We keep getting asked for a reception robot: something without arms that stands in a hotel, clinic or office lobby, greets people, shows them information on a screen they can touch, and then drives ahead of them to the lift or the meeting room. I'd like you to design it. Plan on 200 a year. It should turn towards whoever is talking, at least 80° to each side, and look up at least 35° at a tall visitor. Everything on the screen has to be touchable between 600 and 1,200 mm above the floor, so it works from a wheelchair.

It runs indoors at walking pace, 1 m/s, for 10 hours at an average draw of 100 W. It then recharges itself overnight on our existing dock: 29.4 V, 7 A, for 25.2 V lithium packs, with two contacts on the centre line, 110 and 136 mm above the floor. Lobbies are tight, so it has to turn round in a 700 mm gap. It will meet 5° ramps, 10 mm sills, stairs, glass doors and table tops. When it noses forward past someone at 0.15 m/s and touches them, it must stop, not shove. Staff need an emergency stop to IEC 60947-5-5, and pressing it mustn't topple the robot. People will lean on it: 150 N on head or chest and 200 N on the stop button may break nothing.

Keep it under 1.6 m and 55 kg. Two people must be able to lift it by its sides, 240 N each, and one must be able to push it away when it's dead. The battery has to be changed on site with hand tools. We have sheet metal, machining, welding, printing and assembly here, and good suppliers for castings, forgings, extrusions, moulding, forming, rubber, springs, circuit boards, painting and plating.

The designer's answer:

**What a lobby asks of it**

I budget 45 kg, or 441 N. On a 5° ramp that pulls back with 441 × sin 5° = 38 N. The hardest push is 200 N on the stop button, which I place 1,112 mm up. A tall, light machine on a small footprint is easily pushed over, so weight goes low and the footprint fills the space that turning allows.

**Turning round in 700 mm**

Two driven wheels at the back and castors in front would be simple. But an 85 mm wheel radius puts that axle at most about 165 mm behind the middle, and the nose would then sweep a circle of more than 850 mm. With the axle in the middle, the farthest corner lies about 295 mm from the turning centre, so the robot turns in about 590 mm. The price is four castors as well as two driven wheels.

**Keeping the driven wheels on the floor**

Six rigid contacts don't work. At the foot of a 5° ramp the driven wheels must drop 8.6 mm to keep touching, so they are sprung. A swinging arm is cheap, but braking torque changes its wheel load: with an 80 mm arm pivoted at axle height, 31 N of braking shifts the load by about 33 N. I let each wheel slide plumb on two 12 mm hardened rods in long ball bushes, with 11.5 mm of drop and 12 mm of rise.

Each rod carries a spring of about 2.7 N/mm, compressed 13 mm. Two springs give 70 N and the wheel unit's own weight adds about 35 N, so 105 N presses on the floor. At the ramp's foot about 58 N is left. Climbing while accelerating at 0.5 m/s² needs (38 + 22) × 0.085 / 2 = 2.6 N m per wheel. I buy 170 mm hub motors rated at 4.5 N m, which at 135 rpm give 1.2 m/s. Their spring-applied brakes hold 2 × 2.5 / 0.085 = 59 N.

The wheel stands 44 mm outboard of its rods, which, less the hub motor's own 28 N, puts (105 − 28) × 0.044 = 3.4 N m into the bushes. The carrier is therefore milled from aluminium in one deep piece, with a steel cap that clamps the axle by its flats.

**Pushed on the stop button**

The castors stand as far out as they can swivel, and a fixed roller waits 1 mm above the floor under the nose. I estimate the centre of mass about 20 mm ahead of the axle, so tipping over that roller takes about 441 × 190 / 1,112 = 75 N. The driven wheels' springs help to lift the back, so the rear castors already leave the floor, with the front ones 161 mm ahead of the axle as the pivot, at about (441 × 141 − 210 × 161) / 1,112 = 26 N. The button trips at 22 N. A harder push leans the robot onto the roller, and the brakes slip at 59 N, before it goes over.

**Feet, glass, table tops and stairs**

A lidar on top would miss luggage on the floor, so it looks out of a slot 190 to 235 mm above the floor. Ultrasonic pairs in front and on both sides find glass. One depth camera looks down at the floor and one looks up past table edges.

Two front cliff sensors look 30° down from 315 mm up and see the floor about 600 mm ahead of the castors. Braking at 1.4 m/s² from the motors' 1.2 m/s would use 514 mm of that. The wheel driver therefore caps the speed at 1 m/s, which takes 1² / 2.8 = 0.36 m. Two more sensors look down at the back, only 28 mm past the castors until these swivel round. In reverse the navigation computer therefore keeps to 0.15 m/s, which takes 0.15² / 2.8 = 0.008 m.

For touch, a hollow rubber edge wraps the front on a steel rail. At 0.15 m/s it uses 2 mm to trip, 1.5 mm of delay and 8 mm of braking, out of a 12 mm stroke.

**A torso that is leaned on and lifted**

Self-supporting covers would have to stay on during service. Instead, a welded frame carries the loads: two 25 × 25 × 2 steel tubes that lean back 8°. The stop-button load bends them at the foot with 200 × 0.87 = 174 N m, about 70 MPa in the pair before the gussets help. The 15.6 inch screen leans back about 14° and spans roughly 690 to 1,045 mm above the floor.

Hands lift under the side pods. Blocks behind the pods catch horns on the upper cross plate. There, 240 N at 112 mm makes 27 N m, or 25 MPa in a section 40 × 4, and the plate's 8° lean adds about 35 MPa.

**A head that mustn't nip**

Pan runs on two 6004 bearings 24 mm apart. A 150 N push at the crown, about 290 mm above them, loads the upper one with about 1,900 N, against a static rating near 5 kN. The shaft is hollow, 14 mm, so the head's cables pass through it; ±90° needs no slip ring. A 0.6 N m gear motor drives it through 24:90 teeth, giving 2.2 N m before losses. Swinging the head needs about 0.1 N m.

A second motor of this kind tilts the head through 24:48, for 1.2 N m before losses. I allow 0.5 N m for an off-centre head. Tilt runs from 5° down to 40° up. A 150 N push at the top of the raised head makes about 26 N m, more than the motor holds, so a 6 mm hardened pin meets the end of its slot first. The 4 mm cross pins shear at 56 N m. Where the head closes on neck and collar, its edge is soft rubber, 2 mm thick. How hard it pinches a finger is to be measured; if it hurts, the tilt motor's current limit must come down.

**Large covers at 200 a year**

Injection tools for nine covers up to 0.7 m tall make no sense at this volume. They are vacuum formed from ABS, 3 mm thick and router trimmed. The seams are placed so that each cover leaves its tool, with 0.8 mm gaps. Forming can't give bosses, so blocks of sintered PA12 are bonded inside; with the brackets and bezels there are fifty PA12 pieces. Most cover screws pass 7 mm holes under wide washers, so a cover can be set 1.5 mm each way.

Head shells, neck shells and collar need lips, screw tubes and thin inner walls, so those are moulded. Chassis (4 mm steel), deck (3 mm aluminium) and brackets are laser cut. Shafts, housing and gears are turned, and the gears hobbed.

**Power and stopping**

The 25.2 V, 41 Ah pack lies between the wheels. At 7 A it fills in about six hours, plus the taper at the end. The stop button opens the wheel driver's quick-stop line and cuts the neck at once; a second later the drives lose power and their brakes close. A key position releases the brakes with the robot off. Power cables climb one upright and data the other. The neck's supply cable and the dock's two leads would pass half a millimetre from the cut edges of lower cross plate and power bracket. Rubber trim, 1 mm thick, covers these edges where the cables pass, and the bracket's edge steps back 3 mm to make room for it.

**Building and service**

Chassis, wheels and the deck with its electronics come first, then the frame, base shell, interaction computer and screen, neck and head. Chest, waist, back panel and skirts go on last and come off first. For a battery change, two screws free the deck lid. Through that hatch, two more free the rear skirt and two the battery stop. The pack then slides out backwards.

**Check against the brief**

- Turning gap: met, about 590 mm. Height: met, 1,400 mm, and about 1,425 mm with the head raised.
- Mass: 45 kg by estimate; to be weighed.
- Speed: met, capped at 1 m/s. Head movement: met, ±90° and 40° up. Screen height: met.
- Ten hours: 25.2 × 41 / 100 = 10.3 h on paper, but the supply cuts out at 22 V and keeps a reserve. That and ageing use up the 3% to spare, so I expect a miss. To be tested.
- Dock: met, with contacts at 110 and 136 mm.
- Ramp: torque and brakes suffice, but the nose roller touches the ramp before the castors do, and grip at its foot needs friction of at most 60 / (2 × 58) = 0.52. To be tested; if the tyres slip, their springs must press harder.
- Sills: wheel travel suffices, but 50 mm castors need a rolling start, so the navigation computer takes every sill on its map with a run-up. To be tested; from rest I expect a miss.
- Stop on touch: 11.5 of 12 mm used. To be tested; an overrun would call for a deeper edge. The edge guards only the front, from 26 to 48 mm above the floor, and only at creeping speed. Missed for touches higher up.
- Stairs: about 240 mm in hand at top speed and 20 mm in reverse, less the reaction time, at two spots on the floor each way. To be tested.
- Glass and table tops: covered by sonars and cameras; to be tested.
- Stop button: trips well before the robot tips. To be tested. Missed at the full 200 N. IEC 60947-5-5 isn't shown, as the parts list doesn't name it.
- Leaning and lifting: uprights (70 MPa) and horns (25 + 35 = 60 MPa) stay below the 235 MPa yield of their S235 steel; each lifter takes 441 / 2 = 221 of 240 N, if the guessed weight is right; foot plate, deck, shells and bonded joints are to be tested. Missed on tipping.
- Pushing when dead: works while the pack keeps its reserve. Missed with the pack wholly empty, as the brakes then need a charger to release them.
- Battery change: met, with six screws.

Not acceptable: with its wheels blocked, the full 150 or 200 N would tip the robot, and sideways at the shoulder roughly 60 N does.

Weak spots: the head's hub screws clamp only 2 mm of sheet and rely on thread locker. Whether they stay tight is open until the head has been run; if not, the cradle needs thicker pads there. The tilt shaft needs three cross holes as well as turning.

To be done next, as the model that follows lacks it; all seven hold up its release:

1. Fit feet that swing out at each halt and fold by hand when the robot is dead; 150 × 1,425 / 441 = 485 mm from the centre of mass to the edge of the support only balances the push, so with a quarter more for the guessed weight it must be 485 × 1.25 = 606 mm on every side. Room for them in the base, their weight (two lifters have 480 − 441 = 39 N left), struck ankles, tripping, halts at the dock or in gaps too narrow for them, and tipping on the move have to be worked out.
2. Face the stop button steeply upward, clear of the raised head, so that 200 N presses on the castors. Its new place, and what carries the push there, have to be worked out.
3. Make the front, and the pods that jut out beside the torso, feel a touch at any height, not only near the floor. What senses it, and how the covers give way, have to be worked out.
4. Buy hub motors whose brakes also release by hand. The skirts hide both wheels, so how a hand reaches the releases has to be worked out.
5. Test the sills with the run-up; if that fails, or if the buyer, still to be asked, wants starts from rest, raise the chassis and redraw the rail to make room for larger castors and a larger nose roller, which meets the sill first.
6. Fit a larger battery. Its capacity, its room between the wheels and its weight have to be worked out.
7. Order the stop button with a certificate to IEC 60947-5-5, and paint its orange seat yellow.

design.py (build123d, millimetres) builds the pieces and their assembly, and ends with product, the parts list, where each made piece names the folder of its shop programs. Its other words: bodies: what moves as one, the first standing still; joins: how the copies of a body hold; joints: a tree, each at 0 in the pose drawn; stops: copies that meet at the end of a range; couples: gears, screws, belts and cables; rolls: how it runs on the floor; springs: their two ends; cables: drawn only; order: each copy with the way it comes from, and how far; show: about six seconds of the product at work; along: threaded on before the wire is fixed; yearly: how many are made in a year; spec: the ratings, loads, sizes and flows of such a product; drives: what moves each axis. Part 1 of 4:

FILE: design.py
"""Indoor reception and guide robot. It faces -x; its left side is -y."""
import functools
import math
from bisect import bisect
from itertools import accumulate

from build123d import *


# ---------------------------------------------------------------- sizes of the skin
# A row is a level section: z, front x, back x, half width, x of the widest place,
# fullness in front and behind (2 is an ellipse), taper of the flanks in front and behind (degrees).
BODY = (
    (10, -251.5, 255.2, 236, -50, 3.4, 4.4, 0, 0),
    (194, -247, 250.7, 231.5, -50, 3.4, 4.4, 0, 0),
    (214, -246.5, 250, 231, -50, 3.4, 4.4, 0, 0),
    (234, -246, 241.7, 230.5, -50, 3.4, 4.5, 0, 0),
    (254, -245.5, 241, 230, -50, 3.4, 4.5, 0, 0),
    (350, -243, 238.5, 227.5, -50, 3.4, 4.5, 0, 0),
    (376, -242.3, 236.5, 226.5, -53, 3.4, 4.6, 0.3, 1),
    (392, -241.8, 229, 225.5, -56, 3.4, 4.8, 0.6, 3),
    (440, -240.3, 179, 222, -65, 3.5, 4.8, 2, 8),
    (470, -239, 128, 219, -68, 3.7, 3.5, 3, 10),
    (515, -236, 80, 217, -68, 4.0, 2.8, 3, 8),
    (570, -227, 50, 215, -68, 4.4, 2.7, 3, 4),
    (640, -211, 40, 214, -68, 4.6, 2.8, 3, 3),
    (730, -188.5, 42, 213.5, -69, 4.3, 3.1, 3, 3),
    (775, -178, 45, 213, -78, 4.0, 3.4, 3, 3),
    (885, -151, 62, 213, -62, 3.6, 3.9, 3, 3),
    (970, -131, 83, 212, -50, 3.3, 4.2, 3, 3),
    (1050, -112, 110, 211, -38, 2.9, 4.4, 3, 3),
    (1090, -101, 128, 208, -33, 2.8, 4.4, 3, 3),
    (1120, -92, 144, 203, -26, 2.7, 4.4, 3, 3),
    (1165, -70, 174, 193, -10, 2.6, 4.4, 3, 3))
NOSE = (  # the flanks taper so that the skirt leaves its tool
    (10, -249.2, 255, 236, -50, 3.3, 4.4, 1.5, 0),
    (98, -247, 253, 233.8, -50, 3.3, 4.4, 1.5, 0),
    (118, -246.3, 252.5, 233.3, -50, 3.3, 4.4, 1.5, 0),
    (138, -239, 252, 232.8, -50, 3.3, 4.4, 1.5, 0),
    (158, -238.3, 251.5, 232.3, -50, 3.3, 4.4, 1.5, 0),
    (230, -236.5, 249.5, 230.5, -50, 3.3, 4.4, 1.5, 0))
SHOULDER = (
    (1060, -109, 172, 210.5, -37, 2.9, 4.6, 3, 3),
    (1090, -101, 171, 208, -33, 2.8, 4.6, 3, 3),
    (1120, -91, 170, 204, -26, 2.7, 4.6, 3, 3),
    (1142, -79, 169, 201, -5, 2.6, 4.4, 3, 3),
    (1156, -72, 166, 192, 10, 2.5, 4.0, 3, 3),
    (1168, -68, 152, 172, 20, 2.2, 3.6, 2, 2),
    (1174, -65, 128, 130, 22, 2.0, 2.8, 1, 1),
    (1176, -60, 104, 86, 22, 2.0, 2.0, 0, 0),
    (1177, -38, 82, 60, 22, 2.0, 2.0, 0, 0))
HEAD = (
    (1200, -22, 32, 30, 8, 2.2, 2.0, 1, 1),
    (1205, -52, 58, 66, 8, 2.6, 2.0, 1, 1),
    (1222, -70, 98, 98, 8, 3.1, 2.1, 1, 1),
    (1245, -73, 130, 116, 8, 3.1, 2.1, 1, 1),
    (1275, -74, 157, 125, 8, 3.1, 2.2, 1, 1),
    (1310, -74, 166, 128, 8, 3.1, 2.25, 1, 1),
    (1347, -74, 162, 123, 8, 3.1, 2.25, 1, 1),
    (1372, -72, 137, 108, 8, 3.2, 2.25, 1, 1),
    (1391, -50, 98, 76, 8, 2.6, 2.3, 1, 1),
    (1398, -20, 56, 42, 8, 2.2, 2.2, 1, 1),
    (1400, 0, 20, 12, 8, 2.0, 2.0, 1, 1))
AROUND = 48  # points of a section
# Zones that are lofted in one: rows, from z, to z, sections, where the loft closes (degrees).
SKIRT_ZONE, NOSE_ZONE = (BODY, 12, 290, 46, 180), (NOSE, 12, 224, 44, 0)
HIP_ZONE, BAND_ZONE = (BODY, 222, 500, 32, 180), (BODY, 310, 640, 26, 180)
CHEST_ZONE, BACK_ZONE = (BODY, 330, 1130, 30, 0), (BODY, 440, 1165, 30, 180)
SHOULDER_ZONE, HEAD_ZONE = (SHOULDER, 1060, 1177, 26, 180), (HEAD, 1200, 1400, 36, 180)
WALL = 3  # formed ABS covers
SEAM = 0.8  # gap between covers
BOND, FIT = 0.1, 0.25  # adhesive under a bonded block; play of a printed piece in its seat

# Seams as seen from the side: (x, z) or (x, z, radius).
SKIRT_LOW, EDGE_LOW, EDGE_TOP, SKIRT_TOP, SKIRT_SPLIT = 30, 26, 48, 275, -55
SLOT_LOW, SLOT_TOP, SLOT_END, SLOT_R = 190, 235, -15, 18
EDGE_FRONT, EDGE_SIDE, EDGE_R, EDGE_RAIL_T = -242, 221, 125, 3  # the steel rail behind the safety edge
EDGE_FOOT, EDGE_STROKE, EDGE_WALL = 4, 12, 2  # at 0.15 m/s: 2 to trip, 1.5 of delay and 8 of braking
BAND_LOW = ((-300, 326), (300, 518))
BAND_TOP = ((-300, 338), (-160, 415, 200), (-62, 488, 200), (140, 700))
PANEL_EDGE = ((300, 478), (-1, 668, 25), (-82, 755, 30), (-27, 1125, 50), (40, 1147, 150), (300, 1147))
WAIST_SPLIT, SHOULDER_SPLIT = -68, 1080  # seams that let each cover leave its tool
CONTACT_Z, CONTACT_W, CONTACT_H = (110, 136), 36, 8
SONAR_Z, SONAR_X, SONAR_PITCH, SONAR_D, SONAR_DEEP = 254, -66, 25, 16, 13
CLIFF_Z, CLIFF_TURN, CLIFF_DOWN, CLIFF_WINDOW, CLIFF_DEEP = 315, 150, 30, 20, 16
LID_AT, LID_SLOPE, LID_W, LID_H, LID_R, LID_LAP = (206, 0, 416), 44, 278, 74, 18, 6
PAN_X = 22
STOP_Z, STOP_COLLAR = 1112, (44, 36, 14)
REAR_EYE_Z, REAR_EYE_HOLE, REAR_BEZEL, REAR_BEZEL_T = 1063, 14.4, (52, 22, 10), 2
START_D, START_RISE = 25, 10
PANEL_BOLT_Y, HOOK_Z, HOOK_W = 36, 635, 40  # the back panel hooks in below and has two screws beside the stop button
SCREEN_Z, SCREEN_W, SCREEN_H = 868, 218, 364  # 15.6 inch, upright
EYE_Z, EYE_DOWN, BEZEL, SPEAKER_Y = 620, 35, (104, 62, 10, 0, 2), 92  # loudspeakers, and a depth camera that sees the floor from 270 ahead
LOOKOUT_Z, LOOKOUT_UP, LOOKOUT_BEZEL = 545, 22, (104, 42, 10)  # a second one sees table tops from 170 ahead and the robot's whole height from 690
SERVICE_Z, SERVICE_X, SERVICE_WINDOW, SERVICE_HOLES = 206, 70, (70, 34, 6), ((-16, 0), (17, 0))  # main switch and charging socket on the right side
POD_LEAD = (22, 1020)  # x, z where a pod's lead passes the back panel
POD = ((-5, 1111, 32), (-17, 900, 1200), (-20, 758, 17), (17, 758, 17), (60, 950, 1200), (70, 1111, 32))
POD_Y, GUIDE_T, POD_COVER_T, POD_EDGE = 214, 10, 8, 5
PYLON = ((-2, 1088, 16), (-10, 842, 14), (24, 842, 14), (44, 1088, 16))
POD_SCREWS, POD_POCKET, POD_FLOOR, POD_STRIP = ((21, 1070), (8, 860)), (4, 5), 6, ((23, 1045), (12, 885))  # screwed from inside
COLLAR_D, COLLAR_FOOT, COLLAR_BORE, COLLAR_TOP, NECK_D, NECK_TOP, NECK_DOME = 168, (182, 1160), 128, 1190, 140, 1290, 30
HEAD_WALL, HEAD_SPLIT, HEAD_LIP, RECESS, DRAFT = 2.5, 8, 2.5, 4.5, 0.7  # the shells meet at the widest line
HEAD_BAND = ((200, 1355), (58, 1350, 80), (13, 1322, 32), (13, 1266, 36), (200, 1263))  # from the side
HEAD_BAND_WAIST = ((200, 1364), (0, 1335, 300), (-200, 1364), (-200, 1256), (0, 1275, 400), (200, 1256))  # from behind
HEAD_BAND_RIM, SPRUE_Z = 5, 1310
MAGNET_D, MAGNET_T, MAGNET_HOLE, KEEPER_X = 12, 3, 12.1, 160.5  # a magnet holds the band over the head's screws
VISOR_W, VISOR_H, VISOR_R, VISOR_Z, VISOR_T = 198, 136, 55, 1297, 2.5
LIP_LINE, LIP_T, LIP_LAP = ((-100, 1228), (HEAD_SPLIT, 1224), (200, 1275)), 2, 4  # below this line the head is soft, so that it can't nip a finger on neck or collar

# ---------------------------------------------------------------- sizes of the chassis
SIDES, HANDS = (-1, 1), ("left", "right")
PLATE, SHEET, BEND_R = 4, 2, 2
EDGE_BREAK = 0.3  # milled round chassis, deck and the lower edge of the rail, and left out of their solids
CLEARANCE = {3: 3.4, 4: 4.5, 5: 5.5, 6: 6.6, 8: 9}
FLOAT_D, WASHER = 7, (4.3, 12, 0, 1.6)  # holes under wide washers let covers and screen be set 1.5 each way
PITCH = {3: 0.5, 4: 0.7, 5: 0.8, 6: 1, 8: 1.25}
TAP_DRILL = {3: 2.5, 4: 3.3, 5: 4.2, 6: 5, 8: 6.8}
CHASSIS_Z, DECK_Z, DECK_T = 70, 236, 3
CHASSIS_TOP, DECK_TOP = CHASSIS_Z + PLATE, DECK_Z + DECK_T
CHASSIS_INSET, ARCH_X, BAY_X, BAY_Y = 8, 94, 28, 116
RAIL_NOSE, RAIL_TAB = 100, (-114, -96)  # where the edge's rail is welded to the chassis
WHEEL_D, TREAD, TRACK, AXLE_D, AXLE_FLATS = 170, 45, 380, 16, 14  # 6.7 inch hub motor
AXLE_Z = WHEEL_D / 2
CASTORS = [(x, side * y) for x, y in ((-179, 139), (186, 156)) for side in SIDES]  # as far out as they can swivel inside rail and skirt
CASTOR_D, CASTOR_TRAIL, CASTOR_BOLTS = 50, 18, 48
ROLLER_X, ROLLER_H, ROLLER_BOLTS = -211, 69, 72
# Each drive wheel slides plumb on two rods, so neither driving nor braking changes its load.
SLIDE_Y, SLIDE_W, SLIDE_L, SLIDE_TOP, SADDLE_W, SADDLE_TOP = 146, 28, 112, 146, 56, 126  # deep over the axle, so that its clamp leaves both bushes parallel
ROD_X, ROD_D, ROD_THREAD, BALL_BUSH = 42, 12, 15, (21, 57)  # LM12L
CLAMP_GAP, CAP_LOW, CAP_BOLTS, CAP_SCREW, CAP_THREAD = 1, 66, (34, 14), 4, 13  # class 8.8 screws, tightened crosswise to 2.8 N m
SLIDE_LOW = AXLE_Z + CLAMP_GAP / 2
WHEEL_TRAVEL = (CHASSIS_TOP - SLIDE_LOW, 12)  # the foot of a 5 degree ramp asks a drop of 8.6, a sill a rise of 10
SPRING_D, SPRING_WIRE, SPRING_FITTED, SPRING_FREE, SPRING_COILS = 22, 2, 55, 68, 7.5
SPIGOT_D, SPRING_FLANGE = 16.5, (24, 3)
BATTERY_X, BATTERY, BATTERY_PLAY, STRAP_X, STRAP_W, STRAP_BOLT_Y = 45, (240, 180, 100), 0.5, (-25, 120), 30, 104  # the pack slides in from behind
PAD_T, PAD_FITTED, PAD_Z, END_STOP_W, END_STOP_BOLTS = 3, 2.1, 93, 100, [(200, side * 35) for side in SIDES]
POST_D, FOOT_BOLTS = 16, [(x, y) for x in (-70, 90) for y in (-103, 103)]
POSTS = [*FOOT_BOLTS, (200, -103), (200, 103)]
CLIFF_SENSORS, CLIFF_BOLTS = [(232, side * 110) for side in SIDES], 30  # reversing, 64 ahead of the rear castors, but 28 until these swivel round
NOSE_Z, NOSE_PITCH, NOSE_BOLT_X, NOSE_FOOT = 84, 40, -218, 6.5
CLIPS, CLIP_BOLT, CLIP_T, CLIP_BORE = [(-105, 190), (-105, 90)], 9.5, 1.2, 3
SERVICE_CLIP, SERVICE_CLIP_BOLT, SERVICE_CLIP_BORE = (118, 180), 12, 8
SERVICE_DEEP, SERVICE_BOLTS = 14, [(SERVICE_X + side * 22, 211) for side in SIDES]
CHASSIS_FAN, DECK_FAN, FAN_BOLTS, FAN_BORE, FAN_H = (-150, 0), (20, 0), 50, 57, 15
LIDAR_X, LIDAR_BOLTS = -205, 50
NAVIGATOR_AT, NAVIGATOR_BOLTS, DRIVER_AT, DRIVER_BOLTS = (45, -168), (140, 56), (152, 0), (50, 150)
POWER_AT, POWER_BOARD = (160, 114, 147), (130, 110)  # upright behind the rear skirt, with its fuses and plugs outward
POWER_FOOT, POWER_BOLTS, POWER_TAB = 52, [(106, 132), (138, 132)], 20
DOCK_PASS, TRIM_L, TRIM_T = (153, 3), (40, 20), 1  # rubber trim where cables pass power bracket and lower cross plate; the bracket's edge steps back for it
SENSOR_AT, SENSOR_BOARD, NECK_BOARD = (-165, -100), (60, 80), (100, 60)
BOARD_T, BOARD_EDGE, STANDOFF_H = 1.6, 5, 10
# Where each plug stands on its board.
POWER_PLUGS = {"battery": (-54, -31), "drives": (-54, 5), "dock": (2, -46), "charger": (20, -46), "neck": (46, 48), "computer": (33, 48), "stop": (19, 48), "start": (6, 48),
               "quick stop": (-7, 48), "deck fan": (-18, 48), "navigator": (-32, 48), "edge": (58, 36), "chassis fan": (58, 26), "key": (40, -47)}
SENSOR_PLUGS = {"left sonar": (-23, -21), "front left sonar": (-23, -7), "front right sonar": (-23, 7), "right sonar": (-23, 21),
                "rear left cliff": (23, -25), "rear right cliff": (23, -15), "front left cliff": (23, -5), "front right cliff": (23, 5), "bus": (23, 20)}
NECK_PLUGS = {"supply": (30, -23), "bus": (-30, -23), "pan": (9, -23), "tilt": (10, 23), "pan home": (-32, 23), "tilt home": (-8, 23), "left strip": (-43, 4), "right strip": (43, 4)}
CABLE_HOLE, CABLE_HOLE_D, CABLE_SLOT, CABLE_SLOT_SIZE, ACCESS_D = (165, -140), 30, (156, 146), (116, 24), 12
LUG_W, LUG_BOLT, LUG_T, JAW_L, JAW_PLAY, WALL_LEAN = 24, 20, 4, 18, 0.5, math.tan(math.radians(1.4))
CONTACT_BACK, CONTACT_T, CARRIER_T, CONTACT_BOLTS = -14, 14, 5, 24
TERMINAL_T, TERMINAL_WIRE, LOCK_WASHER = 0.75, (15, 0, 1.65), (3.1, 6.2, 0, 0.8)

# ---------------------------------------------------------------- sizes of the torso frame and neck
LEAN, UPRIGHT_X, UPRIGHT_Y, TUBE, TUBE_WALL, TUBE_R = 8, -100, 70, 25, 2, 3
FOOT_TOP, NECK_PLATE_Z = DECK_TOP + PLATE, 1126
NECK_PLATE_TOP = NECK_PLATE_Z + PLATE
LOWER_WING, UPPER_WING, WING_Y, WING_BOLTS, COMPUTER_V, VESA = 445, 770, 179, 20, 400, 75  # along the uprights; VESA 75, M4
TIE_Y, TIE_HOLES, WAIST_FOOT = 107, 14, 6
WING_H, HORN_Y, HORN_DROP, BEARER_L, BEARER_TAIL_Y = 40, (190, 201), 10, 90, 194  # lifted by its pods, the robot hangs on the horns of the upper cross plate
SCREEN_T, BRACKET_H, SPEAKER_BOLTS, CARRIER_DEEP, CAMERA_DEEP, CAMERA_BOLTS = 30, 100, 42, 20, 26, 45
NECK_PLATE_BACK, BACK_FOOT = 95, 8
BACK_BOLTS = [(NECK_PLATE_BACK - 10, side * PANEL_BOLT_Y) for side in SIDES]
SHOULDER_BOLTS, SHOULDER_WING = [(48, side * 152) for side in SIDES], 28
COLLAR_FEET, COLLAR_BOLT_R, COLLAR_SPACER = (60, 130, 230, 300), 57, 55
BEARING, BEARING_GAP, END_FLOAT = (20, 42, 12), 12, 0.1  # 6004: bore, outside, width; seats k6 and H7
HOUSING_H, HOUSING_PCD, HOUSING_PILOT, SHAFT_Z, SHAFT_PCD, SHAFT_BORE = 2 * BEARING[2] + BEARING_GAP, 63, 48, 1079, 33, 14
MODULE, PINION_TEETH, PAN_TEETH, TILT_TEETH, FACE, BACKLASH = 1, 24, 90, 48, 6, 0.1
GEAR_Z, STOP_R, STOP_TURNS = 1137, 40, (-11, 191)
MOTOR_PCD, MOTOR_BOSS, PINION_GAP = 22, 16, 5  # face of a 28 mm planetary gear motor
PAN_MOTOR_X = PAN_X - MODULE * (PAN_TEETH + PINION_TEETH) / 2
YOKE, YOKE_BOLTS, YOKE_BOLT_Z, YOKE_PIN_Z, YOKE_PIN = (52, 42, 18), 40, 13, 5, (3, 10)
CHEEK_SLOT = (4.5, 3.04)  # one dowel places a cheek; the other stands in this slot and only keeps it from turning
YOKE_Z = GEAR_Z + FACE
TILT_X, TILT_Z, TILT_D, CROSS_PIN, MESH_ANGLE = 50, 1250, 10, 4, 37.5
BUSH = (10, 16, 8, 22, 3)  # bore, outside, length, flange, flange thickness
TILT_END_PLAY = 0.5  # between clips and bushes; the cheeks' sheet and the other widths scatter by 0.3
TILT_MOTOR = tuple(c - MODULE * (TILT_TEETH + PINION_TEETH) / 2 * f(math.radians(MESH_ANGLE)) for c, f in ((TILT_X, math.cos), (TILT_Z, math.sin)))
NECK_BOLTS, CHEEK_HOLE_Z, CHEEK_HOLE_D = ((-3, 1256), (44, 1212)), 1196, 20
NECK_HOLE_X, NECK_HOLE_D = PAN_X + 6, 28
TILT_STOPS, TILT_PIN_R, TILT_PIN_D, TILT_SLOT_W = (-5.5, 41), 16.5, 6, 7
HOME_R, HOME_MAGNET, HOME_GAP, HOME_L = 17, (4, 3), 1.5, 22  # a Hall switch on each axis marks its zero
HUB_Y, HUB_D, HUB_T, HUB_BOLTS = 70, 30, 12, 21
CRADLE_X, CRADLE_LOW, CRADLE_TOP = -54, 1255, 1362
FACE_BOLTS = [(y, z) for y in (-71, 71) for z in (1276, 1345)]
DISPLAY_Z, DISPLAY_BOLTS, FACE_CAMERA_Z, FACE_CAMERA_BOLTS, FACE_CAMERA_WINDOW = 1294, (104, 54), 1347, 28, 16
HEAD_BOLTS, HEAD_BOSS_X, HEAD_SPACER = [(y, z) for y in (-98, 98) for z in (1283, 1325)], -42, 100
MIC_X, MIC_Z, MIC_PCD, MIC_TURNS = 48, 1387, 48, (60, 180, 300)
MIC_RING, GASKET_D, GASKET_T, GASKET_FITTED = 32, 40, 1, 0.7
PLAY = 0.05  # taken off ground pins and shafts


# ---------------------------------------------------------------- the skin
@functools.cache
def stations(rows):
    """How far each row lies along the profile, and the slopes of its sizes there, which never overshoot."""
    steps = [math.hypot(b[0] - a[0], max(abs(v - u) for u, v in zip(a[2:4], b[2:4]))) for a, b in zip(rows, rows[1:])]
    rates = [[(v - u) / h for u, v in zip(a, b)] for a, b, h in zip(rows, rows[1:], steps)]
    slopes = [[2 * p * q / (p + q) if p * q > 0 else 0 for p, q in zip(a, b)] for a, b in zip(rates, rates[1:])]
    return [0, *accumulate(steps)], [rates[0], *slopes, rates[-1]]


@functools.cache
def row_at(rows, s):
    run, slopes = stations(rows)
    k = min(max(bisect(run, s) - 1, 0), len(rows) - 2)
    h = run[k + 1] - run[k]
    t = (s - run[k]) / h
    return [(1 + 2 * t) * (1 - t) ** 2 * a + t * (1 - t) ** 2 * h * p + t * t * (3 - 2 * t) * b + t * t * (t - 1) * h * q
            for a, b, p, q in zip(rows[k], rows[k + 1], slopes[k], slopes[k + 1])]


def crossing(rising, low, high):
    """Where a rising function passes zero."""
    for _ in range(40):
        middle = (low + high) / 2
        low, high = (middle, high) if rising(middle) < 0 else (low, middle)
    return low


def level(rows, z):
    return crossing(lambda s: row_at(rows, s)[0] - z, 0, stations(rows)[0][-1])


def on_skin(rows, s, turn):
    """A point of the skin; turn 0 is the back, 90 the right side, 180 the front."""
    z, front, back, half, widest, n_front, n_back, taper_front, taper_back = row_at(rows, s)
    c, d = math.cos(math.radians(turn)), math.sin(math.radians(turn))
    n, reach, taper = (n_back, back - widest, taper_back) if c > 0 else (n_front, widest - front, taper_front)
    r = (abs(c) ** n + abs(d) ** n) ** (-1 / n)
    return Vector(widest + reach * r * c, (half - math.tan(math.radians(taper)) * reach * r * abs(c)) * r * d, z)


@functools.cache
def skin_point(rows, s, turn):
    """A point of the skin and the way out there."""
    around = on_skin(rows, s, turn + 0.1) - on_skin(rows, s, turn - 0.1)
    upward = on_skin(rows, s + 1, turn) - on_skin(rows, s - 1, turn)
    return on_skin(rows, s, turn), around.cross(upward).normalized()


def ring(rows, s, depth, start=0, flat=True):
    """A section of the skin, moved inward by depth."""
    points = [p - n * depth for p, n in (skin_point(rows, s, start + 360 * k / AROUND) for k in range(AROUND))]
    if flat:
        z = sum(p.Z for p in points) / AROUND
        points = [Vector(p.X, p.Y, z) for p in points]
    return Wire([Edge.make_spline(points, periodic=True, parameters=list(range(AROUND + 1)))])


@functools.cache
def skin(zone, depth=0):
    """The solid inside a zone of the skin, or inside the surface that lies depth under it."""
    rows, low, high, steps, start = zone
    a, b = level(rows, low), level(rows, high)
    return Solid.make_loft([ring(rows, a + (b - a) * k / steps, depth, start, k in (0, steps)) for k in range(steps + 1)])


def plan(rows, z, depth):
    """The outline at height z, as a face on the sketch plane."""
    face = Face(ring(rows, level(rows, z), depth))
    return face.translate((0, 0, -face.center().Z))


def seat(z, turn, rows=BODY):
    """The plane that touches the skin there: its x level, its y up the wall, its z outward."""
    point, way = skin_point(rows, level(rows, z), turn)
    return Plane(point, Vector(0, 0, 1).cross(way), way)


def flank(x, z, side):
    """The plane that touches the right (1) or left (-1) side at x, z."""
    s = level(BODY, z)
    return seat(z, side * crossing(lambda turn: x - on_skin(BODY, s, turn).X, 0, 180))


def pitched(wall, down):
    """The plane through a wall's origin that looks out so many degrees below level."""
    ahead, angle = wall.x_dir.cross(Vector(0, 0, 1)), math.radians(down)
    return Plane(wall.origin, wall.x_dir, ahead * math.cos(angle) - Vector(0, 0, math.sin(angle)))


def outline(corners):
    """A face through corners (u, v), rounded where a third number gives a radius."""
    face = Face(Wire.make_polygon([c[:2] for c in corners]))
    for u, v, *radius in corners:
        if radius:
            face = face.fillet_2d(radius[0], [face.vertices().sort_by_distance((u, v, 0))[0]])
    return face if face.normal_at().Z > 0 else -face


def oblong(u0, u1, v0, v1, radius=None):
    return outline([(u, v, radius) if radius else (u, v) for u, v in ((u0, v0), (u1, v0), (u1, v1), (u0, v1))])


def centred(width, height, radius=None, u=0, v=0):
    return oblong(u - width / 2, u + width / 2, v - height / 2, v + height / 2, radius)


def disc(d, u=0, v=0):
    return Face(Wire.make_circle(d / 2, Plane((u, v, 0))))


def grown(face, by=SEAM):
    face = Face(face.outer_wire().offset_2d(by, kind=Kind.INTERSECTION))
    return face if face.normal_at().Z > 0 else -face


# ---------------------------------------------------------------- formed covers
UNDER_BAND = outline((*BAND_LOW, (300, 0), (-300, 0)))
UNDER_TORSO = outline((*BAND_TOP, (300, 700), (300, 0), (-300, 0)))
PANEL = outline(PANEL_EDGE)
LID = Plane(LID_AT, (0, 1, 0), (math.sin(math.radians(LID_SLOPE)), 0, math.cos(math.radians(LID_SLOPE))))
SONARS = [flank(SONAR_X, SONAR_Z, -1), flank(SONAR_X, SONAR_Z, 1), seat(SONAR_Z, 158), seat(SONAR_Z, 202)]
STOP, REAR_EYE, SCREEN, EYE = seat(STOP_Z, 0), seat(REAR_EYE_Z, 0), seat(SCREEN_Z, 180), seat(EYE_Z, 180)
CLIFF_WALLS, NOSE_FACE = [seat(CLIFF_Z, side * CLIFF_TURN) for side in SIDES], seat(NOSE_Z, 180, NOSE)
CAMERA, CLIFF_EYES = pitched(EYE, EYE_DOWN), [pitched(wall, CLIFF_DOWN) for wall in CLIFF_WALLS]
LOOKOUT = seat(LOOKOUT_Z, 180)
CAMERAS = [CAMERA, pitched(LOOKOUT, -LOOKOUT_UP)]
DOCK = Plane((seat(CONTACT_Z[0], 0).origin.X, 0, 0), (0, 1, 0), (1, 0, 0))
SERVICE = flank(SERVICE_X, SERVICE_Z, 1)
POD_HOLES = [(Plane(flank(*at, side).origin, (-side, 0, 0), (0, side, 0)), [disc(d)]) for side in SIDES for at, d in zip((POD_LEAD, *POD_SCREWS), (10, 8, 8))]
GRILLE = [centred(w, 4.4, 2.1, side * SPEAKER_Y, v) for side in (-1, 1) for v, w in ((-18, 26), (-9, 40), (0, 44), (9, 40), (18, 26))]

# Each cover: its zone, its outline from the side, and its windows as (plane, faces).
COVERS = {
    "front skirt": (NOSE_ZONE, oblong(-300, SKIRT_SPLIT - SEAM, EDGE_TOP + SEAM, SLOT_LOW - WALL - BOND), [(NOSE_FACE, [disc(5, side * NOSE_PITCH / 2) for side in SIDES])]),
    "rear skirt": (SKIRT_ZONE, outline(((SKIRT_SPLIT, SKIRT_LOW), (300, SKIRT_LOW), (300, SKIRT_TOP), (SLOT_END, SKIRT_TOP), (SLOT_END, SLOT_LOW, SLOT_R), (SKIRT_SPLIT, SLOT_LOW))),
                   [(DOCK, [centred(CONTACT_W + 1, CONTACT_H + 1, 3.5, 0, z) for z in CONTACT_Z]), (SERVICE, [centred(*SERVICE_WINDOW)])]),
    "sonar band": (HIP_ZONE, oblong(-300, SLOT_END - SEAM, SLOT_TOP, SKIRT_TOP), [(plane, [disc(SONAR_D + 0.4, side * SONAR_PITCH / 2) for side in SIDES]) for plane in SONARS]),
    "base shell": (HIP_ZONE, outline(((-300, SKIRT_TOP + SEAM), (300, SKIRT_TOP + SEAM), *BAND_LOW[::-1])),
                   [(LID, [centred(LID_W - 2 * LID_LAP, LID_H - 2 * LID_LAP, LID_R - LID_LAP)]), *((wall, [disc(CLIFF_WINDOW)]) for wall in CLIFF_WALLS)]),
    "deck band": (BAND_ZONE, (UNDER_TORSO - grown(UNDER_BAND)).face(), []),
    "chest shell": (CHEST_ZONE, (outline(((-290, 300), (WAIST_SPLIT, 300), (WAIST_SPLIT, 780), (0, 780), (0, SHOULDER_SPLIT), (-290, SHOULDER_SPLIT))) - grown(UNDER_TORSO) - grown(PANEL)).face(),
                    [(SCREEN, [centred(SCREEN_W + 2, SCREEN_H + 2, 9)]), (EYE, [centred(*BEZEL), *GRILLE]), (LOOKOUT, [centred(*LOOKOUT_BEZEL)])]),
    "waist shell": (BACK_ZONE, (oblong(WAIST_SPLIT + SEAM, 70, 400, 780) - grown(UNDER_TORSO) - grown(PANEL)).face(), []),
    "back panel": (BACK_ZONE, PANEL, [(STOP, [disc(37), *(disc(5, side * PANEL_BOLT_Y) for side in SIDES)]), (REAR_EYE, [disc(REAR_EYE_HOLE)]), *POD_HOLES]),
    "shoulder": (SHOULDER_ZONE, (oblong(-200, 200, SHOULDER_SPLIT + SEAM, 1200) - grown(PANEL)).face(), [(Plane((PAN_X, 0, 1175)), [disc(150)])]),
}


def formed_cover(name):
    zone, side_view, windows = COVERS[name]
    with BuildPart() as cover:
        with BuildSketch(Plane.XZ):
            add(side_view)
        extrude(amount=300, both=True)
        add(skin(zone), mode=Mode.INTERSECT)
        add(skin(zone, WALL), mode=Mode.SUBTRACT)
        if windows:
            add([Solid.extrude(plane.offset(-25) * face, plane.z_dir * 50) for plane, faces in windows for face in faces], mode=Mode.SUBTRACT)
    return cover.part


def make_front_skirt():
    return formed_cover("front skirt")


def make_rear_skirt():
    return formed_cover("rear skirt")


def make_sonar_band():
    return formed_cover("sonar band")


def make_base_shell():
    return formed_cover("base shell")


def make_deck_band():
    return formed_cover("deck band")


def make_chest_shell():
    return formed_cover("chest shell")


def make_waist_shell():
    return formed_cover("waist shell")


def make_back_panel():
    return formed_cover("back panel")


def make_shoulder():
    return formed_cover("shoulder")


# ---------------------------------------------------------------- places and features that several pieces share
ABOVE, BELOW = (Align.CENTER, Align.CENTER, Align.MIN), (Align.CENTER, Align.CENTER, Align.MAX)
FLIP = Rot(180, 0, 0)
FRAME = Plane((UPRIGHT_X, 0, FOOT_TOP), (0, 1, 0), (math.cos(math.radians(LEAN)), 0, -math.sin(math.radians(LEAN))))
CROSS = FRAME.offset(-TUBE / 2 - PLATE)  # the front of the cross plates


def grid(du, dv, u=0, v=0):
    """The corners of a hole pattern du by dv about (u, v); a pair if one of them is 0."""
    return sorted({(u + a * du / 2, v + b * dv / 2) for a in SIDES for b in SIDES})


def round_about(d, turns, u=0, v=0):
    return [(u + d / 2 * math.cos(math.radians(t)), v + d / 2 * math.sin(math.radians(t))) for t in turns]


def corners(d, u=0, v=0):
    return round_about(d, (45, 135, 225, 315), u, v)


def board_holes(size, u=0, v=0):
    return grid(size[0] - 2 * BOARD_EDGE, size[1] - 2 * BOARD_EDGE, u, v)


def outward(x, y, z, side):
    """A place whose z points to that side and whose x points up."""
    return Plane((x, y, z), (0, 0, 1), (0, side, 0)).location


def holes(points, d):
    """Round holes in the sketch that is being drawn."""
    with Locations(*points):
        Circle(d / 2, mode=Mode.SUBTRACT)


def tapped(d, depth):
    """A blind tapped hole at each location, drilled three pitches deeper than its thread."""
    Hole(d / 2, depth)
    Hole(TAP_DRILL[d] / 2, depth + 3 * PITCH[d])


def reamed(d):
    """A through hole with a lead-in at each location."""
    CounterSinkHole(d / 2, d / 2 + 0.4, counter_sink_angle=90)


def insert_hole(d):
    """For a heat-set insert: M3 x 5 or M4 x 6."""
    Cylinder((d + 1) / 2, d + 3.5, align=BELOW, mode=Mode.SUBTRACT)


def on_deck(y):
    """The plane that touches the deck on the lid's middle line."""
    s = level(BODY, LID_AT[2])
    return seat(LID_AT[2], crossing(lambda turn: on_skin(BODY, s, turn).Y - y, -80, 80))


def lug_place(z, turn, rows=BODY):
    """On a cover's inside at a plate's level: x points inward, z up."""
    wall = seat(z, turn, rows)
    inward = Vector(-wall.z_dir.X, -wall.z_dir.Y, 0).normalized()
    bulge = FIT if abs(turn) > 20 else 0  # the middle of the back is flat
    return Plane(wall.origin + inward * (WALL + BOND + bulge), inward, (0, 0, 1)).location


FRONT_LUGS = [lug_place(CHASSIS_Z, turn, NOSE) * Pos(more, 0) for turn, more in ((116, BOND), (162, 0), (198, 0), (244, BOND))]  # the corners bulge more
REAR_LUGS = [lug_place(CHASSIS_Z, turn) for turn in (-61, -16, 16, 61)]
SKIRT_EARS = [lug_place(DECK_TOP, turn) for turn in (-6, 6)]  # under the lid, through whose hatch a driver reaches them
DECK_LUGS = [lug_place(DECK_TOP, turn) for turn in (-112, -22, 22, 112)]
LID_BOLTS, POWER_BUTTON = [on_deck(side * 55) for side in SIDES], on_deck(105)
NOSE_BOLTS, CLIP_BOLTS = grid(0, NOSE_PITCH, NOSE_BOLT_X), [(x - CLIP_BOLT, y) for x, y in CLIPS]
LID_TOP, PANEL_T, LID_BOSS = 2.2, 3, 4  # two sunk screws hold the lid


def lug_bolts(places):
    return [tuple((place * Pos(LUG_BOLT, 0)).position)[:2] for place in places]


# ---------------------------------------------------------------- blocks bonded into the covers
# While the adhesive cures, a fixture holds each lug by its screw hole or jaw, and the cover by its trimmed edges.
def cover_lug(height, relief=((0, 0),)):
    """An angle on the deck whose wing leans with the wall."""
    lean, toe = height * WALL_LEAN, LUG_BOLT + 8
    with BuildPart() as lug:
        with BuildSketch(Plane.XZ):
            add(outline((*relief, (toe - 1, 0), (toe, 1), (toe, LUG_T), (4.5, LUG_T, 2), (3.5 + lean, height), (lean, height))))
        extrude(amount=LUG_W / 2, both=True)
        with BuildSketch(Plane.XZ.offset(LUG_W / 2 - 3), Plane.XZ.offset(-LUG_W / 2 + 1)):  # gussets
            add(outline(((2, 1), (LUG_BOLT + 4, 1), (2 + lean, height - 1))))
        extrude(amount=2)
        with Locations((LUG_BOLT, 0)):
            Hole(FLOAT_D / 2)
    return lug.part


def make_skirt_lug():
    """A jaw that slides over the chassis plate's edge, with a lead-in ahead and at both sides."""
    low, high, throat, mouth = -20, 16, CHASSIS_INSET - WALL - 1, 1.5
    with BuildPart() as lug:
        with BuildSketch(Plane.XZ):
            add(outline(((low * WALL_LEAN, low), (3, low), (throat, -JAW_PLAY - LUG_T, 2), (JAW_L, -JAW_PLAY - LUG_T), (JAW_L, -JAW_PLAY - mouth), (JAW_L - 4, -JAW_PLAY), (throat, -JAW_PLAY),
                         (throat, PLATE), (JAW_L - 4, PLATE), (JAW_L, PLATE + mouth), (JAW_L, PLATE + LUG_T), (throat, PLATE + LUG_T, 2), (3.5, high), (high * WALL_LEAN, high))))
        extrude(amount=LUG_W / 2, both=True)
        with BuildSketch(Plane.YZ.offset(throat)):
            for side in SIDES:
                edge, inner = side * LUG_W / 2, side * (LUG_W / 2 - 4)
                add(outline(((inner, -JAW_PLAY), (edge, -JAW_PLAY - mouth), (edge, PLATE + mouth), (inner, PLATE))))
        extrude(amount=JAW_L, mode=Mode.SUBTRACT)
    return lug.part


def make_skirt_ear():
    return cover_lug(22)


def make_nose_block():
    """Screwed to the chassis; it takes the front skirt's two screws."""
    face, width = NOSE_FACE.offset(-WALL - BOND), NOSE_PITCH + 16
    with BuildPart() as block:
        with BuildSketch(face):
            add(oblong(-width / 2, width / 2, -20, 8, 3))
        extrude(amount=-12)
        split(bisect_by=Plane.XY.offset(CHASSIS_TOP))
        with BuildSketch(Plane.XY.offset(CHASSIS_TOP)):
            add(oblong(face.origin.X + 4, NOSE_BOLT_X + 8, 1 - width / 2, width / 2 - 1, 3))
            holes(NOSE_BOLTS, CLEARANCE[4])
        extrude(amount=NOSE_FOOT)
        with Locations(face):
            with Locations(*grid(NOSE_PITCH, 0)):
                insert_hole(4)
    return block.part


def make_deck_lug():
    return cover_lug(62, ((0.95, 38), (1.6, 36), (1.6, 0)))  # set back where it passes the skirt's rim


def seam_tab(zone, wall, width, low, high, deep):
    """A lap strip that follows the inside of a seam."""
    with BuildPart() as tab:
        with BuildSketch(wall.offset(-deep)):
            add(oblong(-width / 2, width / 2, low, high, 4))
        extrude(amount=deep + 20)
        add(skin(zone, WALL + BOND), mode=Mode.INTERSECT)
    return tab.part


def mirrored(part):
    with BuildPart() as other:
        add(part)
        mirror(about=Plane.XZ, mode=Mode.REPLACE)
    return other.part


@functools.cache
def make_left_band_tab():
    return seam_tab(BAND_ZONE, flank(-90, 394, -1), 40, -20, 20, 7)


def make_right_band_tab():
    return mirrored(make_left_band_tab())


def make_front_band_tab():
    return seam_tab(BAND_ZONE, seat(345, 180), 60, -18, 20, 6)


def make_rear_band_tab():
    return seam_tab(BAND_ZONE, seat(465, 0), 60, -18, 18, 7)


def sonar_holder(wall):
    """Laps the seam of sonar band and base shell; the sonar's board stops on its back."""
    with BuildPart() as holder:
        with BuildSketch(wall.offset(-6.5)):
            add(oblong(-25, 25, -12, 38, 4))
        extrude(amount=10)
        with BuildSketch(wall.offset(-SONAR_DEEP)):
            add(oblong(-25, 25, -12, 12, 4))
        extrude(amount=10)
        with Locations(wall):
            with Locations(*grid(SONAR_PITCH, 0)):
                Hole(SONAR_D / 2 + FIT)
        add(skin(HIP_ZONE, WALL + BOND), mode=Mode.INTERSECT)
    return holder.part


@functools.cache
def make_left_sonar_holder():
    return sonar_holder(SONARS[0])


def make_right_sonar_holder():
    return mirrored(make_left_sonar_holder())


@functools.cache
def make_front_left_sonar_holder():
    return sonar_holder(SONARS[3])


def make_front_right_sonar_holder():
    return mirrored(make_front_left_sonar_holder())


@functools.cache
def make_left_cliff_holder():
    """A wedge that aims the sensor at the floor ahead; its spigot sits in the shell's window."""
    wall, eye = CLIFF_WALLS[0], CLIFF_EYES[0].offset(-CLIFF_DEEP)
    with BuildPart() as holder:
        with BuildSketch(eye):
            RectangleRounded(CLIFF_BOLTS + 10, 24, 3)
        extrude(amount=2 * CLIFF_DEEP)
        add(skin(HIP_ZONE, WALL + BOND), mode=Mode.INTERSECT)
        with Locations(wall):
            Cylinder(CLIFF_WINDOW / 2 - FIT, WALL + 1.5, align=BELOW)
        with Locations(eye):
            Cone(4.5, 6, 2 * CLIFF_DEEP, align=ABOVE, mode=Mode.SUBTRACT)
            with Locations(*grid(CLIFF_BOLTS, 0)):
                Hole(1.15, 7)
    return holder.part


def make_right_cliff_holder():
    return mirrored(make_left_cliff_holder())


WAIST_BOLTS = grid(2 * WING_Y, 0, 0, LOWER_WING + WING_BOLTS / 2)


@functools.cache
def make_left_waist_tab():
    """Bonded into the waist and screwed to the lower cross plate; the back panel lies on its upper half."""
    (u, v), foot = WAIST_BOLTS[0], CROSS.offset(PLATE)
    with BuildPart() as tab:
        with BuildSketch(foot):
            add(oblong(-230, -198, v - 34, v + 28))
        extrude(amount=26)
        with BuildSketch(foot):
            add(oblong(-230, u + 8, v - 12, v + 12, 4))
            holes([(u, v)], FLOAT_D)
        extrude(amount=WAIST_FOOT)
        add(skin(BACK_ZONE, WALL + BOND), mode=Mode.INTERSECT)
    return tab.part


def make_right_waist_tab():
    return mirrored(make_left_waist_tab())


def make_waist_hook():
    """Bonded into the waist: its tongue reaches down behind the band's edge, its two ears up behind the back panel."""
    half = ((30, -43, 4), (30, -26), (50, -26, 4), (50, 18, 4), (HOOK_W / 2 + 1, 18, 4), (HOOK_W / 2 + 1, -6))
    with BuildPart() as hook:
        with BuildSketch(seat(HOOK_Z, 0).offset(-8)):
            add(outline((*half, *((-u, *rest) for u, *rest in half[::-1]))))
        extrude(amount=28)
        add(skin(BACK_ZONE, WALL + BOND), mode=Mode.INTERSECT)
        split(bisect_by=Plane.YZ.offset(seat(604, 0).origin.X - WALL - 1), keep=Keep.BOTTOM)
    return hook.part


def make_back_hook():
    """Bonded into the back panel; it reaches down behind the waist's edge."""
    return seam_tab(BACK_ZONE, seat(HOOK_Z, 0), HOOK_W, -1, 42, 8)


def chest_lug(v, wall_y, seam):
    with BuildPart() as lug:
        with BuildSketch(CROSS):
            add(oblong(-230, 9 - WING_Y, v - 18, v + 18))
        extrude(amount=-11)
        with BuildSketch(CROSS):  # the wing along the wall
            add(oblong(-230, 8 - wall_y, v - 18, v + 18))
        extrude(amount=-70)
        add(skin(CHEST_ZONE, WALL + 0.18), mode=Mode.INTERSECT)
        with BuildSketch(CROSS):  # clear of the covers behind the seam
            add(oblong(-230, -wall_y, v - 20, v + 20))
        extrude(amount=-seam, mode=Mode.SUBTRACT)
        with Locations(CROSS):
            with Locations(*grid(0, WING_BOLTS, -WING_Y, v)):
                insert_hole(4)
    return lug.part


@functools.cache
def make_lower_left_lug():
    return chest_lug(LOWER_WING, 208.5, 18)


def make_lower_right_lug():
    return mirrored(make_lower_left_lug())


@functools.cache
def make_upper_left_lug():
    return chest_lug(UPPER_WING, 205, 41)


def make_upper_right_lug():
    return mirrored(make_upper_left_lug())


def make_back_lug():
    """Screwed to the neck plate and stepped over its edge, which takes the blow on the stop button."""
    x, z, step, face = BACK_BOLTS[0][0], NECK_PLATE_TOP, NECK_PLATE_BACK + FIT, STOP.offset(-WALL - BOND)
    end = [tuple(face.from_local_coords((0, v, 0)))[::2] for v in (-9, 9)]
    with BuildPart() as lug:
        with BuildSketch(Plane.XZ):
            add(outline(((x - 7, z), (step, z), (step, z - 8, 3), *end, (step + 10, z + BACK_FOOT, 10), (x - 7, z + BACK_FOOT))))
        extrude(amount=8, both=True)
        with Locations((x, 0, z)):
            Hole(CLEARANCE[4] / 2)
        with Locations(face):
            insert_hole(4)
    return lug.part


HORN_LOW = UPPER_WING - WING_H / 2 - HORN_DROP
PANEL_HINGE = Vector(39, 0, HOOK_Z + 9)  # the back panel swings shut about its hook


@functools.cache
def make_left_pod_bearer():
    """Bonded into the back panel behind the pylon. It swings in under the cross plate's horn, and its lip keeps the panel from spreading."""
    horn = CROSS.from_local_coords((0, HORN_LOW, PLATE))
    saddle = Plane(horn, (0, 1, 0), horn - PANEL_HINGE).offset(-FIT)
    lip, wall = 2 - HORN_Y[0], -BEARER_TAIL_Y
    with BuildPart() as bearer:
        with BuildSketch(Plane(saddle.origin, saddle.x_dir, -saddle.y_dir)):
            add(outline(((-230, -BEARER_L), (wall, -BEARER_L), (wall, -50, 20), (lip + 7, -14, 6), (lip + 7, 6, 1), (lip + 2, 6), (lip, 3), (lip, 0), (-230, 0))))
        extrude(amount=14, both=True)
        add(skin(BACK_ZONE, WALL + 2 * BOND), mode=Mode.INTERSECT)
    return bearer.part


def make_right_pod_bearer():
    return mirrored(make_left_pod_bearer())


@functools.cache
def make_left_shoulder_block():
    """Bonded into the shoulder; it stands on a wing of the neck plate."""
    with BuildPart() as block:
        with BuildSketch(Plane.XY.offset(NECK_PLATE_TOP)):
            add(centred(SHOULDER_WING - 4, 16, 4, *SHOULDER_BOLTS[0]))
        with BuildSketch(Plane.XY.offset(SHOULDER[-1][0])):
            add(centred(90, 16, 4, *SHOULDER_BOLTS[0]))
        loft()
        add(skin(SHOULDER_ZONE, WALL + BOND), mode=Mode.INTERSECT)
        with Locations(Pos(*SHOULDER_BOLTS[0], NECK_PLATE_TOP) * FLIP):
            insert_hole(4)
    return block.part


def make_right_shoulder_block():
    return mirrored(make_left_shoulder_block())


def camera_hood(wall, aim):
    """The pocket that aims a depth camera, on the piece that is being built."""
    outside, pocket = centred(98, 33, 15), centred(90.8, 25.8, 12)
    add(Solid.extrude(aim * outside, aim.z_dir * (-CAMERA_DEEP - WALL)))
    add(Solid.extrude(aim * outside, aim.z_dir * CAMERA_DEEP).split(wall.offset(-1), Keep.BOTTOM))  # the chute before the lenses
    add(Solid.extrude(aim.offset(-CAMERA_DEEP) * pocket, aim.z_dir * 2 * CAMERA_DEEP), mode=Mode.SUBTRACT)
    with Locations(aim.offset(-CAMERA_DEEP)):
        with Locations(*grid(CAMERA_BOLTS, 0)):
            Hole(CLEARANCE[3] / 2, 2 * WALL)
        Hole(7, 2 * WALL)  # the camera's plug


def make_lookout_hood():
    """A bezel in the chest's lower window, which aims the second depth camera upward."""
    with BuildPart() as hood:
        with BuildSketch(LOOKOUT):
            add(grown(centred(*LOOKOUT_BEZEL), 5))
        extrude(amount=-7)
        add(skin(CHEST_ZONE, WALL + BOND), mode=Mode.INTERSECT)
        with BuildSketch(LOOKOUT):
            add(grown(centred(*LOOKOUT_BEZEL), -FIT))
        extrude(amount=-6)
        camera_hood(LOOKOUT, CAMERAS[1])
    return hood.part


SPEAKER_HOLES = [p for side in SIDES for p in grid(SPEAKER_BOLTS, SPEAKER_BOLTS, side * SPEAKER_Y)]


def make_front_carrier():
    """Baffles for both loudspeakers, and a bezel in the chest's window whose hood aims the depth camera at the floor."""
    with BuildPart() as carrier:
        with BuildSketch(EYE):
            add([centred(58, 58, 6, side * SPEAKER_Y) for side in SIDES])
        extrude(amount=-CARRIER_DEEP)
        with BuildSketch(EYE):
            Rectangle(2 * SPEAKER_Y, 46)
            add(grown(centred(*BEZEL), 5))
        extrude(amount=-7)
        add(skin(CHEST_ZONE, WALL + BOND), mode=Mode.INTERSECT)
        with BuildSketch(EYE):
            add(grown(centred(*BEZEL), -FIT))
        extrude(amount=-6)
        camera_hood(EYE, CAMERA)
        with Locations(EYE.offset(-CARRIER_DEEP)):
            with Locations(*grid(2 * SPEAKER_Y, 0)):
                Hole(24)
            with Locations(*SPEAKER_HOLES):
                Hole(1.15, 10)
    return carrier.part


def make_dock_carrier():
    with BuildPart() as carrier:
        with BuildSketch(DOCK):
            add(oblong(-30, 30, CONTACT_Z[0] - 14, CONTACT_Z[1] + 14, 6))
        extrude(amount=CONTACT_BACK - CARRIER_T)
        add(skin(SKIRT_ZONE, WALL + BOND), mode=Mode.INTERSECT)
        with BuildSketch(DOCK):
            add([centred(CONTACT_W + 0.6, CONTACT_H + 0.6, 3, 0, z) for z in CONTACT_Z])
        extrude(amount=CONTACT_BACK, mode=Mode.SUBTRACT)
        with BuildSketch(DOCK.offset(CONTACT_BACK + 1.5)):  # the ring terminals lie on the bare brass
            add([centred(10, 30, 2, 0, z + way * 10) for way, z in zip(SIDES, CONTACT_Z)])
        extrude(amount=-2 * CARRIER_T, mode=Mode.SUBTRACT)
        with Locations(DOCK):
            with Locations(*(p for z in CONTACT_Z for p in grid(CONTACT_BOLTS, 0, 0, z))):
                Hole(CLEARANCE[3] / 2)
    return carrier.part


@functools.cache
def make_left_lid_bridge():
    with BuildPart() as bridge:
        add(seam_tab(HIP_ZONE, LID_BOLTS[0], 18, -44, 46, 15))
        with Locations(LID_BOLTS[0].offset(-LID_BOSS)):
            Cylinder(7, 5, align=ABOVE, mode=Mode.SUBTRACT)
            insert_hole(3)
    return bridge.part


def make_right_lid_bridge():
    return mirrored(make_left_lid_bridge())

# ---------------------------------------------------------------- fittings on the outside
def make_deck_lid():
    window = centred(LID_W - 2 * LID_LAP - 2, LID_H - 2 * LID_LAP - 2, LID_R - LID_LAP - 1)
    with BuildPart() as lid:
        with BuildSketch(LID):
            RectangleRounded(LID_W, LID_H, LID_R)
        extrude(amount=30, both=True)
        add(skin(HIP_ZONE, -FIT), mode=Mode.SUBTRACT)
        with BuildSketch(LID.offset(-16)):  # a rim at each end locates it in the window
            add(window)
            add(grown(window, -1.5), mode=Mode.SUBTRACT)
            Rectangle(LID_W - 70, LID_H, mode=Mode.SUBTRACT)
        extrude(amount=30)
        with Locations(*(plane.offset(-LID_BOSS) for plane in LID_BOLTS)):
            Cylinder(5.5, 12, align=ABOVE)
        add(skin(HIP_ZONE, -LID_TOP), mode=Mode.INTERSECT)
        with Locations(*(plane.offset(LID_TOP - 0.2) for plane in LID_BOLTS)):
            CounterSinkHole(CLEARANCE[3] / 2, 3.36, 10, 90)
        with Locations(POWER_BUTTON.offset(-0.5)):
            Cylinder(START_D / 2 + 5.5, PANEL_T, align=ABOVE)
            Cylinder(START_D / 2 + 5, 5, align=BELOW, mode=Mode.SUBTRACT)
            Hole(START_D / 2 + 0.2, 10)
    return lid.part


SERVICE_FACE = SERVICE.offset(-SERVICE_DEEP)


def make_service_panel():
    """A tub under the deck, behind the rear skirt's window: its leads stay where they are when the skirt comes off."""
    with BuildPart() as panel:
        with BuildSketch(SERVICE_FACE.offset(-PANEL_T)):
            add(grown(centred(*SERVICE_WINDOW), PANEL_T))
        extrude(amount=PANEL_T + SERVICE_DEEP - WALL - 1)
        with BuildSketch(Plane.XY.offset(DECK_Z)):
            add(centred(56, 18, 3, SERVICE_X, SERVICE_BOLTS[0][1] + 3))
        extrude(amount=-12)
        with BuildSketch(SERVICE_FACE):
            add(centred(*SERVICE_WINDOW))
        extrude(amount=SERVICE_DEEP, mode=Mode.SUBTRACT)
        for at, d in zip(SERVICE_HOLES, (19.4, 16.4)):
            with Locations(SERVICE_FACE.location * Pos(at)):
                Hole(d / 2, 2 * PANEL_T)
        with Locations(*((x, y, DECK_Z) for x, y in SERVICE_BOLTS)):
            insert_hole(4)
    return panel.part


def make_stop_seat():
    """Its collar rises round the button's body and ends under the pressed head."""
    foot, rim, height = STOP_COLLAR
    with BuildPart() as stop_seat:
        Cone(foot / 2, rim / 2, height, align=ABOVE)
        fillet(stop_seat.edges().group_by(Axis.Z)[-1], 1.5)
        with BuildSketch():
            Circle(18.5 - FIT)
            Circle(16, mode=Mode.SUBTRACT)
        extrude(amount=-4.5)
        with Locations((0, 0, height)):
            CounterBoreHole(22.3 / 2, 15.5, height - PANEL_T)  # IEC 60947-5-1 panel hole
    return stop_seat.part


def make_rear_bezel():
    """The dark surround of the rear camera."""
    with BuildPart() as bezel:
        with BuildSketch():
            RectangleRounded(*REAR_BEZEL)
            holes([(0, 0)], REAR_EYE_HOLE)
        extrude(amount=REAR_BEZEL_T)
    return bezel.part


CONTACT_TAPS = [*grid(CONTACT_BOLTS, 0), (0, 0)]  # two hold it; the middle one clamps the terminal


def make_dock_contact():
    with BuildPart() as contact:
        with BuildSketch():
            RectangleRounded(CONTACT_W, CONTACT_H, 3)
        extrude(amount=CONTACT_T)
        with Locations(*((u, v, CONTACT_T) for u, v in CONTACT_TAPS)):
            tapped(3, 7)
    return contact.part


@functools.cache
def make_left_pylon():
    face = Plane.XZ.offset(POD_Y)
    with BuildPart() as pylon:
        with BuildSketch(face):
            add(outline(PYLON))
        extrude(amount=-50)
        add(skin(BACK_ZONE, -BOND), mode=Mode.SUBTRACT)
        with Locations(face):
            with Locations(*((x, z, -POD_FLOOR) for x, z in POD_SCREWS)):
                Hole(CLEARANCE[3] / 2)
                Cylinder(3.5, 30, align=BELOW, mode=Mode.SUBTRACT)
            with Locations(POD_LEAD):
                Hole(5)
    return pylon.part


def make_right_pylon():
    return mirrored(make_left_pylon())


STRIP_AT = Pos(*((a + b) / 2 for a, b in zip(*POD_STRIP))) * Rot(0, 0, math.degrees(math.atan2(POD_STRIP[0][1] - POD_STRIP[1][1], POD_STRIP[0][0] - POD_STRIP[1][0])))
STRIP_L = 156


def make_light_guide():
    """Frosted acrylic; the strip in its slot lights the rim."""
    with BuildPart() as guide:
        with BuildSketch():
            add(outline(POD))
            with Locations(STRIP_AT):
                RectangleRounded(STRIP_L + 8, 10.2, 2, mode=Mode.SUBTRACT)
            holes(POD_SCREWS, CLEARANCE[3])
        extrude(amount=GUIDE_T)
    return guide.part


@functools.cache
def make_left_pod_cover():
    with BuildPart() as cover:
        with BuildSketch():
            add(outline(POD))
        extrude(amount=POD_COVER_T)
        fillet(cover.edges().group_by(Axis.Z)[-1], POD_EDGE)
        with Locations(*POD_SCREWS):  # heat-set inserts M3 x 4
            Hole(POD_POCKET[0] / 2, POD_POCKET[1])
            with Locations((0, 0, POD_POCKET[1])):
                Cone(POD_POCKET[0] / 2, 0, 0.3 * POD_POCKET[0], align=ABOVE, mode=Mode.SUBTRACT)
    return cover.part


def make_right_pod_cover():
    return mirrored(make_left_pod_cover())


def folded(section, thickness, radius):
    """The section of bent sheet whose underside runs through these points; the sheet lies to their left."""
    points = [Vector(*p) for p in section]
    ways = [(b - a).normalized() for a, b in zip(points, points[1:])]
    under, over = [], []
    for point, a, b in zip(points, [ways[0], *ways], [*ways, ways[-1]]):
        turn = a.cross(b).Z
        shifted = point + Vector(-a.Y - b.Y, a.X + b.X) * (thickness / (1 + a.dot(b)))
        radii = [[radius + thickness], [radius]][::1 if turn > 0 else -1] if abs(turn) > 1e-6 else [[], []]
        under.append((point.X, point.Y, *radii[0]))
        over.append((shifted.X, shifted.Y, *radii[1]))
    return outline(under + over[::-1])


SLOT_WALL, SLOT_WALL_R, WALL_TAB = ((-222, SLOT_END - 5), (0, LIDAR_X + 38), (222, SLOT_END - 5)), 25, 20  # (y, x)


def wall_tabs(length, width):
    """The middle of each leg of the slot wall, in its (y, x)."""
    legs = [(Vector(a), Vector(b)) for a, b in zip(SLOT_WALL, SLOT_WALL[1:])]
    return [Plane((a + b) / 2, b - a, (0, 0, 1)) * centred(length, width, None, 0, WALL / 2) for a, b in legs]


def make_slot_wall():
    """Hangs from the deck by two tabs, so that the front skirt slides out under it. It leaves the lidar 260 degrees."""
    height = DECK_Z - BOND - SLOT_LOW - SEAM
    with BuildPart() as wall:
        with BuildSketch(Plane.XZ):
            add(folded(SLOT_WALL, WALL, SLOT_WALL_R))
        extrude(amount=-height)
        with BuildSketch(Plane.XZ):
            add(wall_tabs(WALL_TAB, WALL))
        extrude(amount=-height - DECK_T + FIT)
    return wall.part


def make_slot_floor():
    with BuildPart() as floor:
        with BuildSketch():
            add(plan(NOSE, SLOT_LOW - WALL, 0))
            half = ((-300, 250), (SKIRT_SPLIT - SEAM, 250), (SKIRT_SPLIT - SEAM, 227.5), (SLOT_END - 1, 227.5), (SLOT_END - 1, 215))
            add(outline((*half, (SLOT_WALL[1][1] + 12, 0, 15), *((x, -y) for x, y in half[::-1]))), mode=Mode.INTERSECT)
        extrude(amount=WALL)
    return floor.part


# ---------------------------------------------------------------- collar, neck and head shells
COLLAR_BOLTS, SOUND_HOLES = round_about(2 * COLLAR_BOLT_R, COLLAR_FEET, PAN_X), round_about(MIC_RING, range(30, 360, 60), MIC_X)
COLLAR_FLANGE, CHEEK_Y = NECK_PLATE_TOP + COLLAR_SPACER, YOKE[1] / 2 + PLATE
NECK_GAP, NECK_FOOT = 0.3, Plane.XY.offset(COLLAR_TOP + 0.6).rotated((-DRAFT, 0, 0))
HEAD_BOSSES = ((CRADLE_X, FACE_BOLTS), (HEAD_BOSS_X, HEAD_BOLTS))


def drafted(d, length, mode=Mode.ADD):
    """A boss or bore at each location that widens along its z."""
    Cone(d / 2, d / 2 + length * math.tan(math.radians(DRAFT)), length, align=ABOVE, mode=mode)
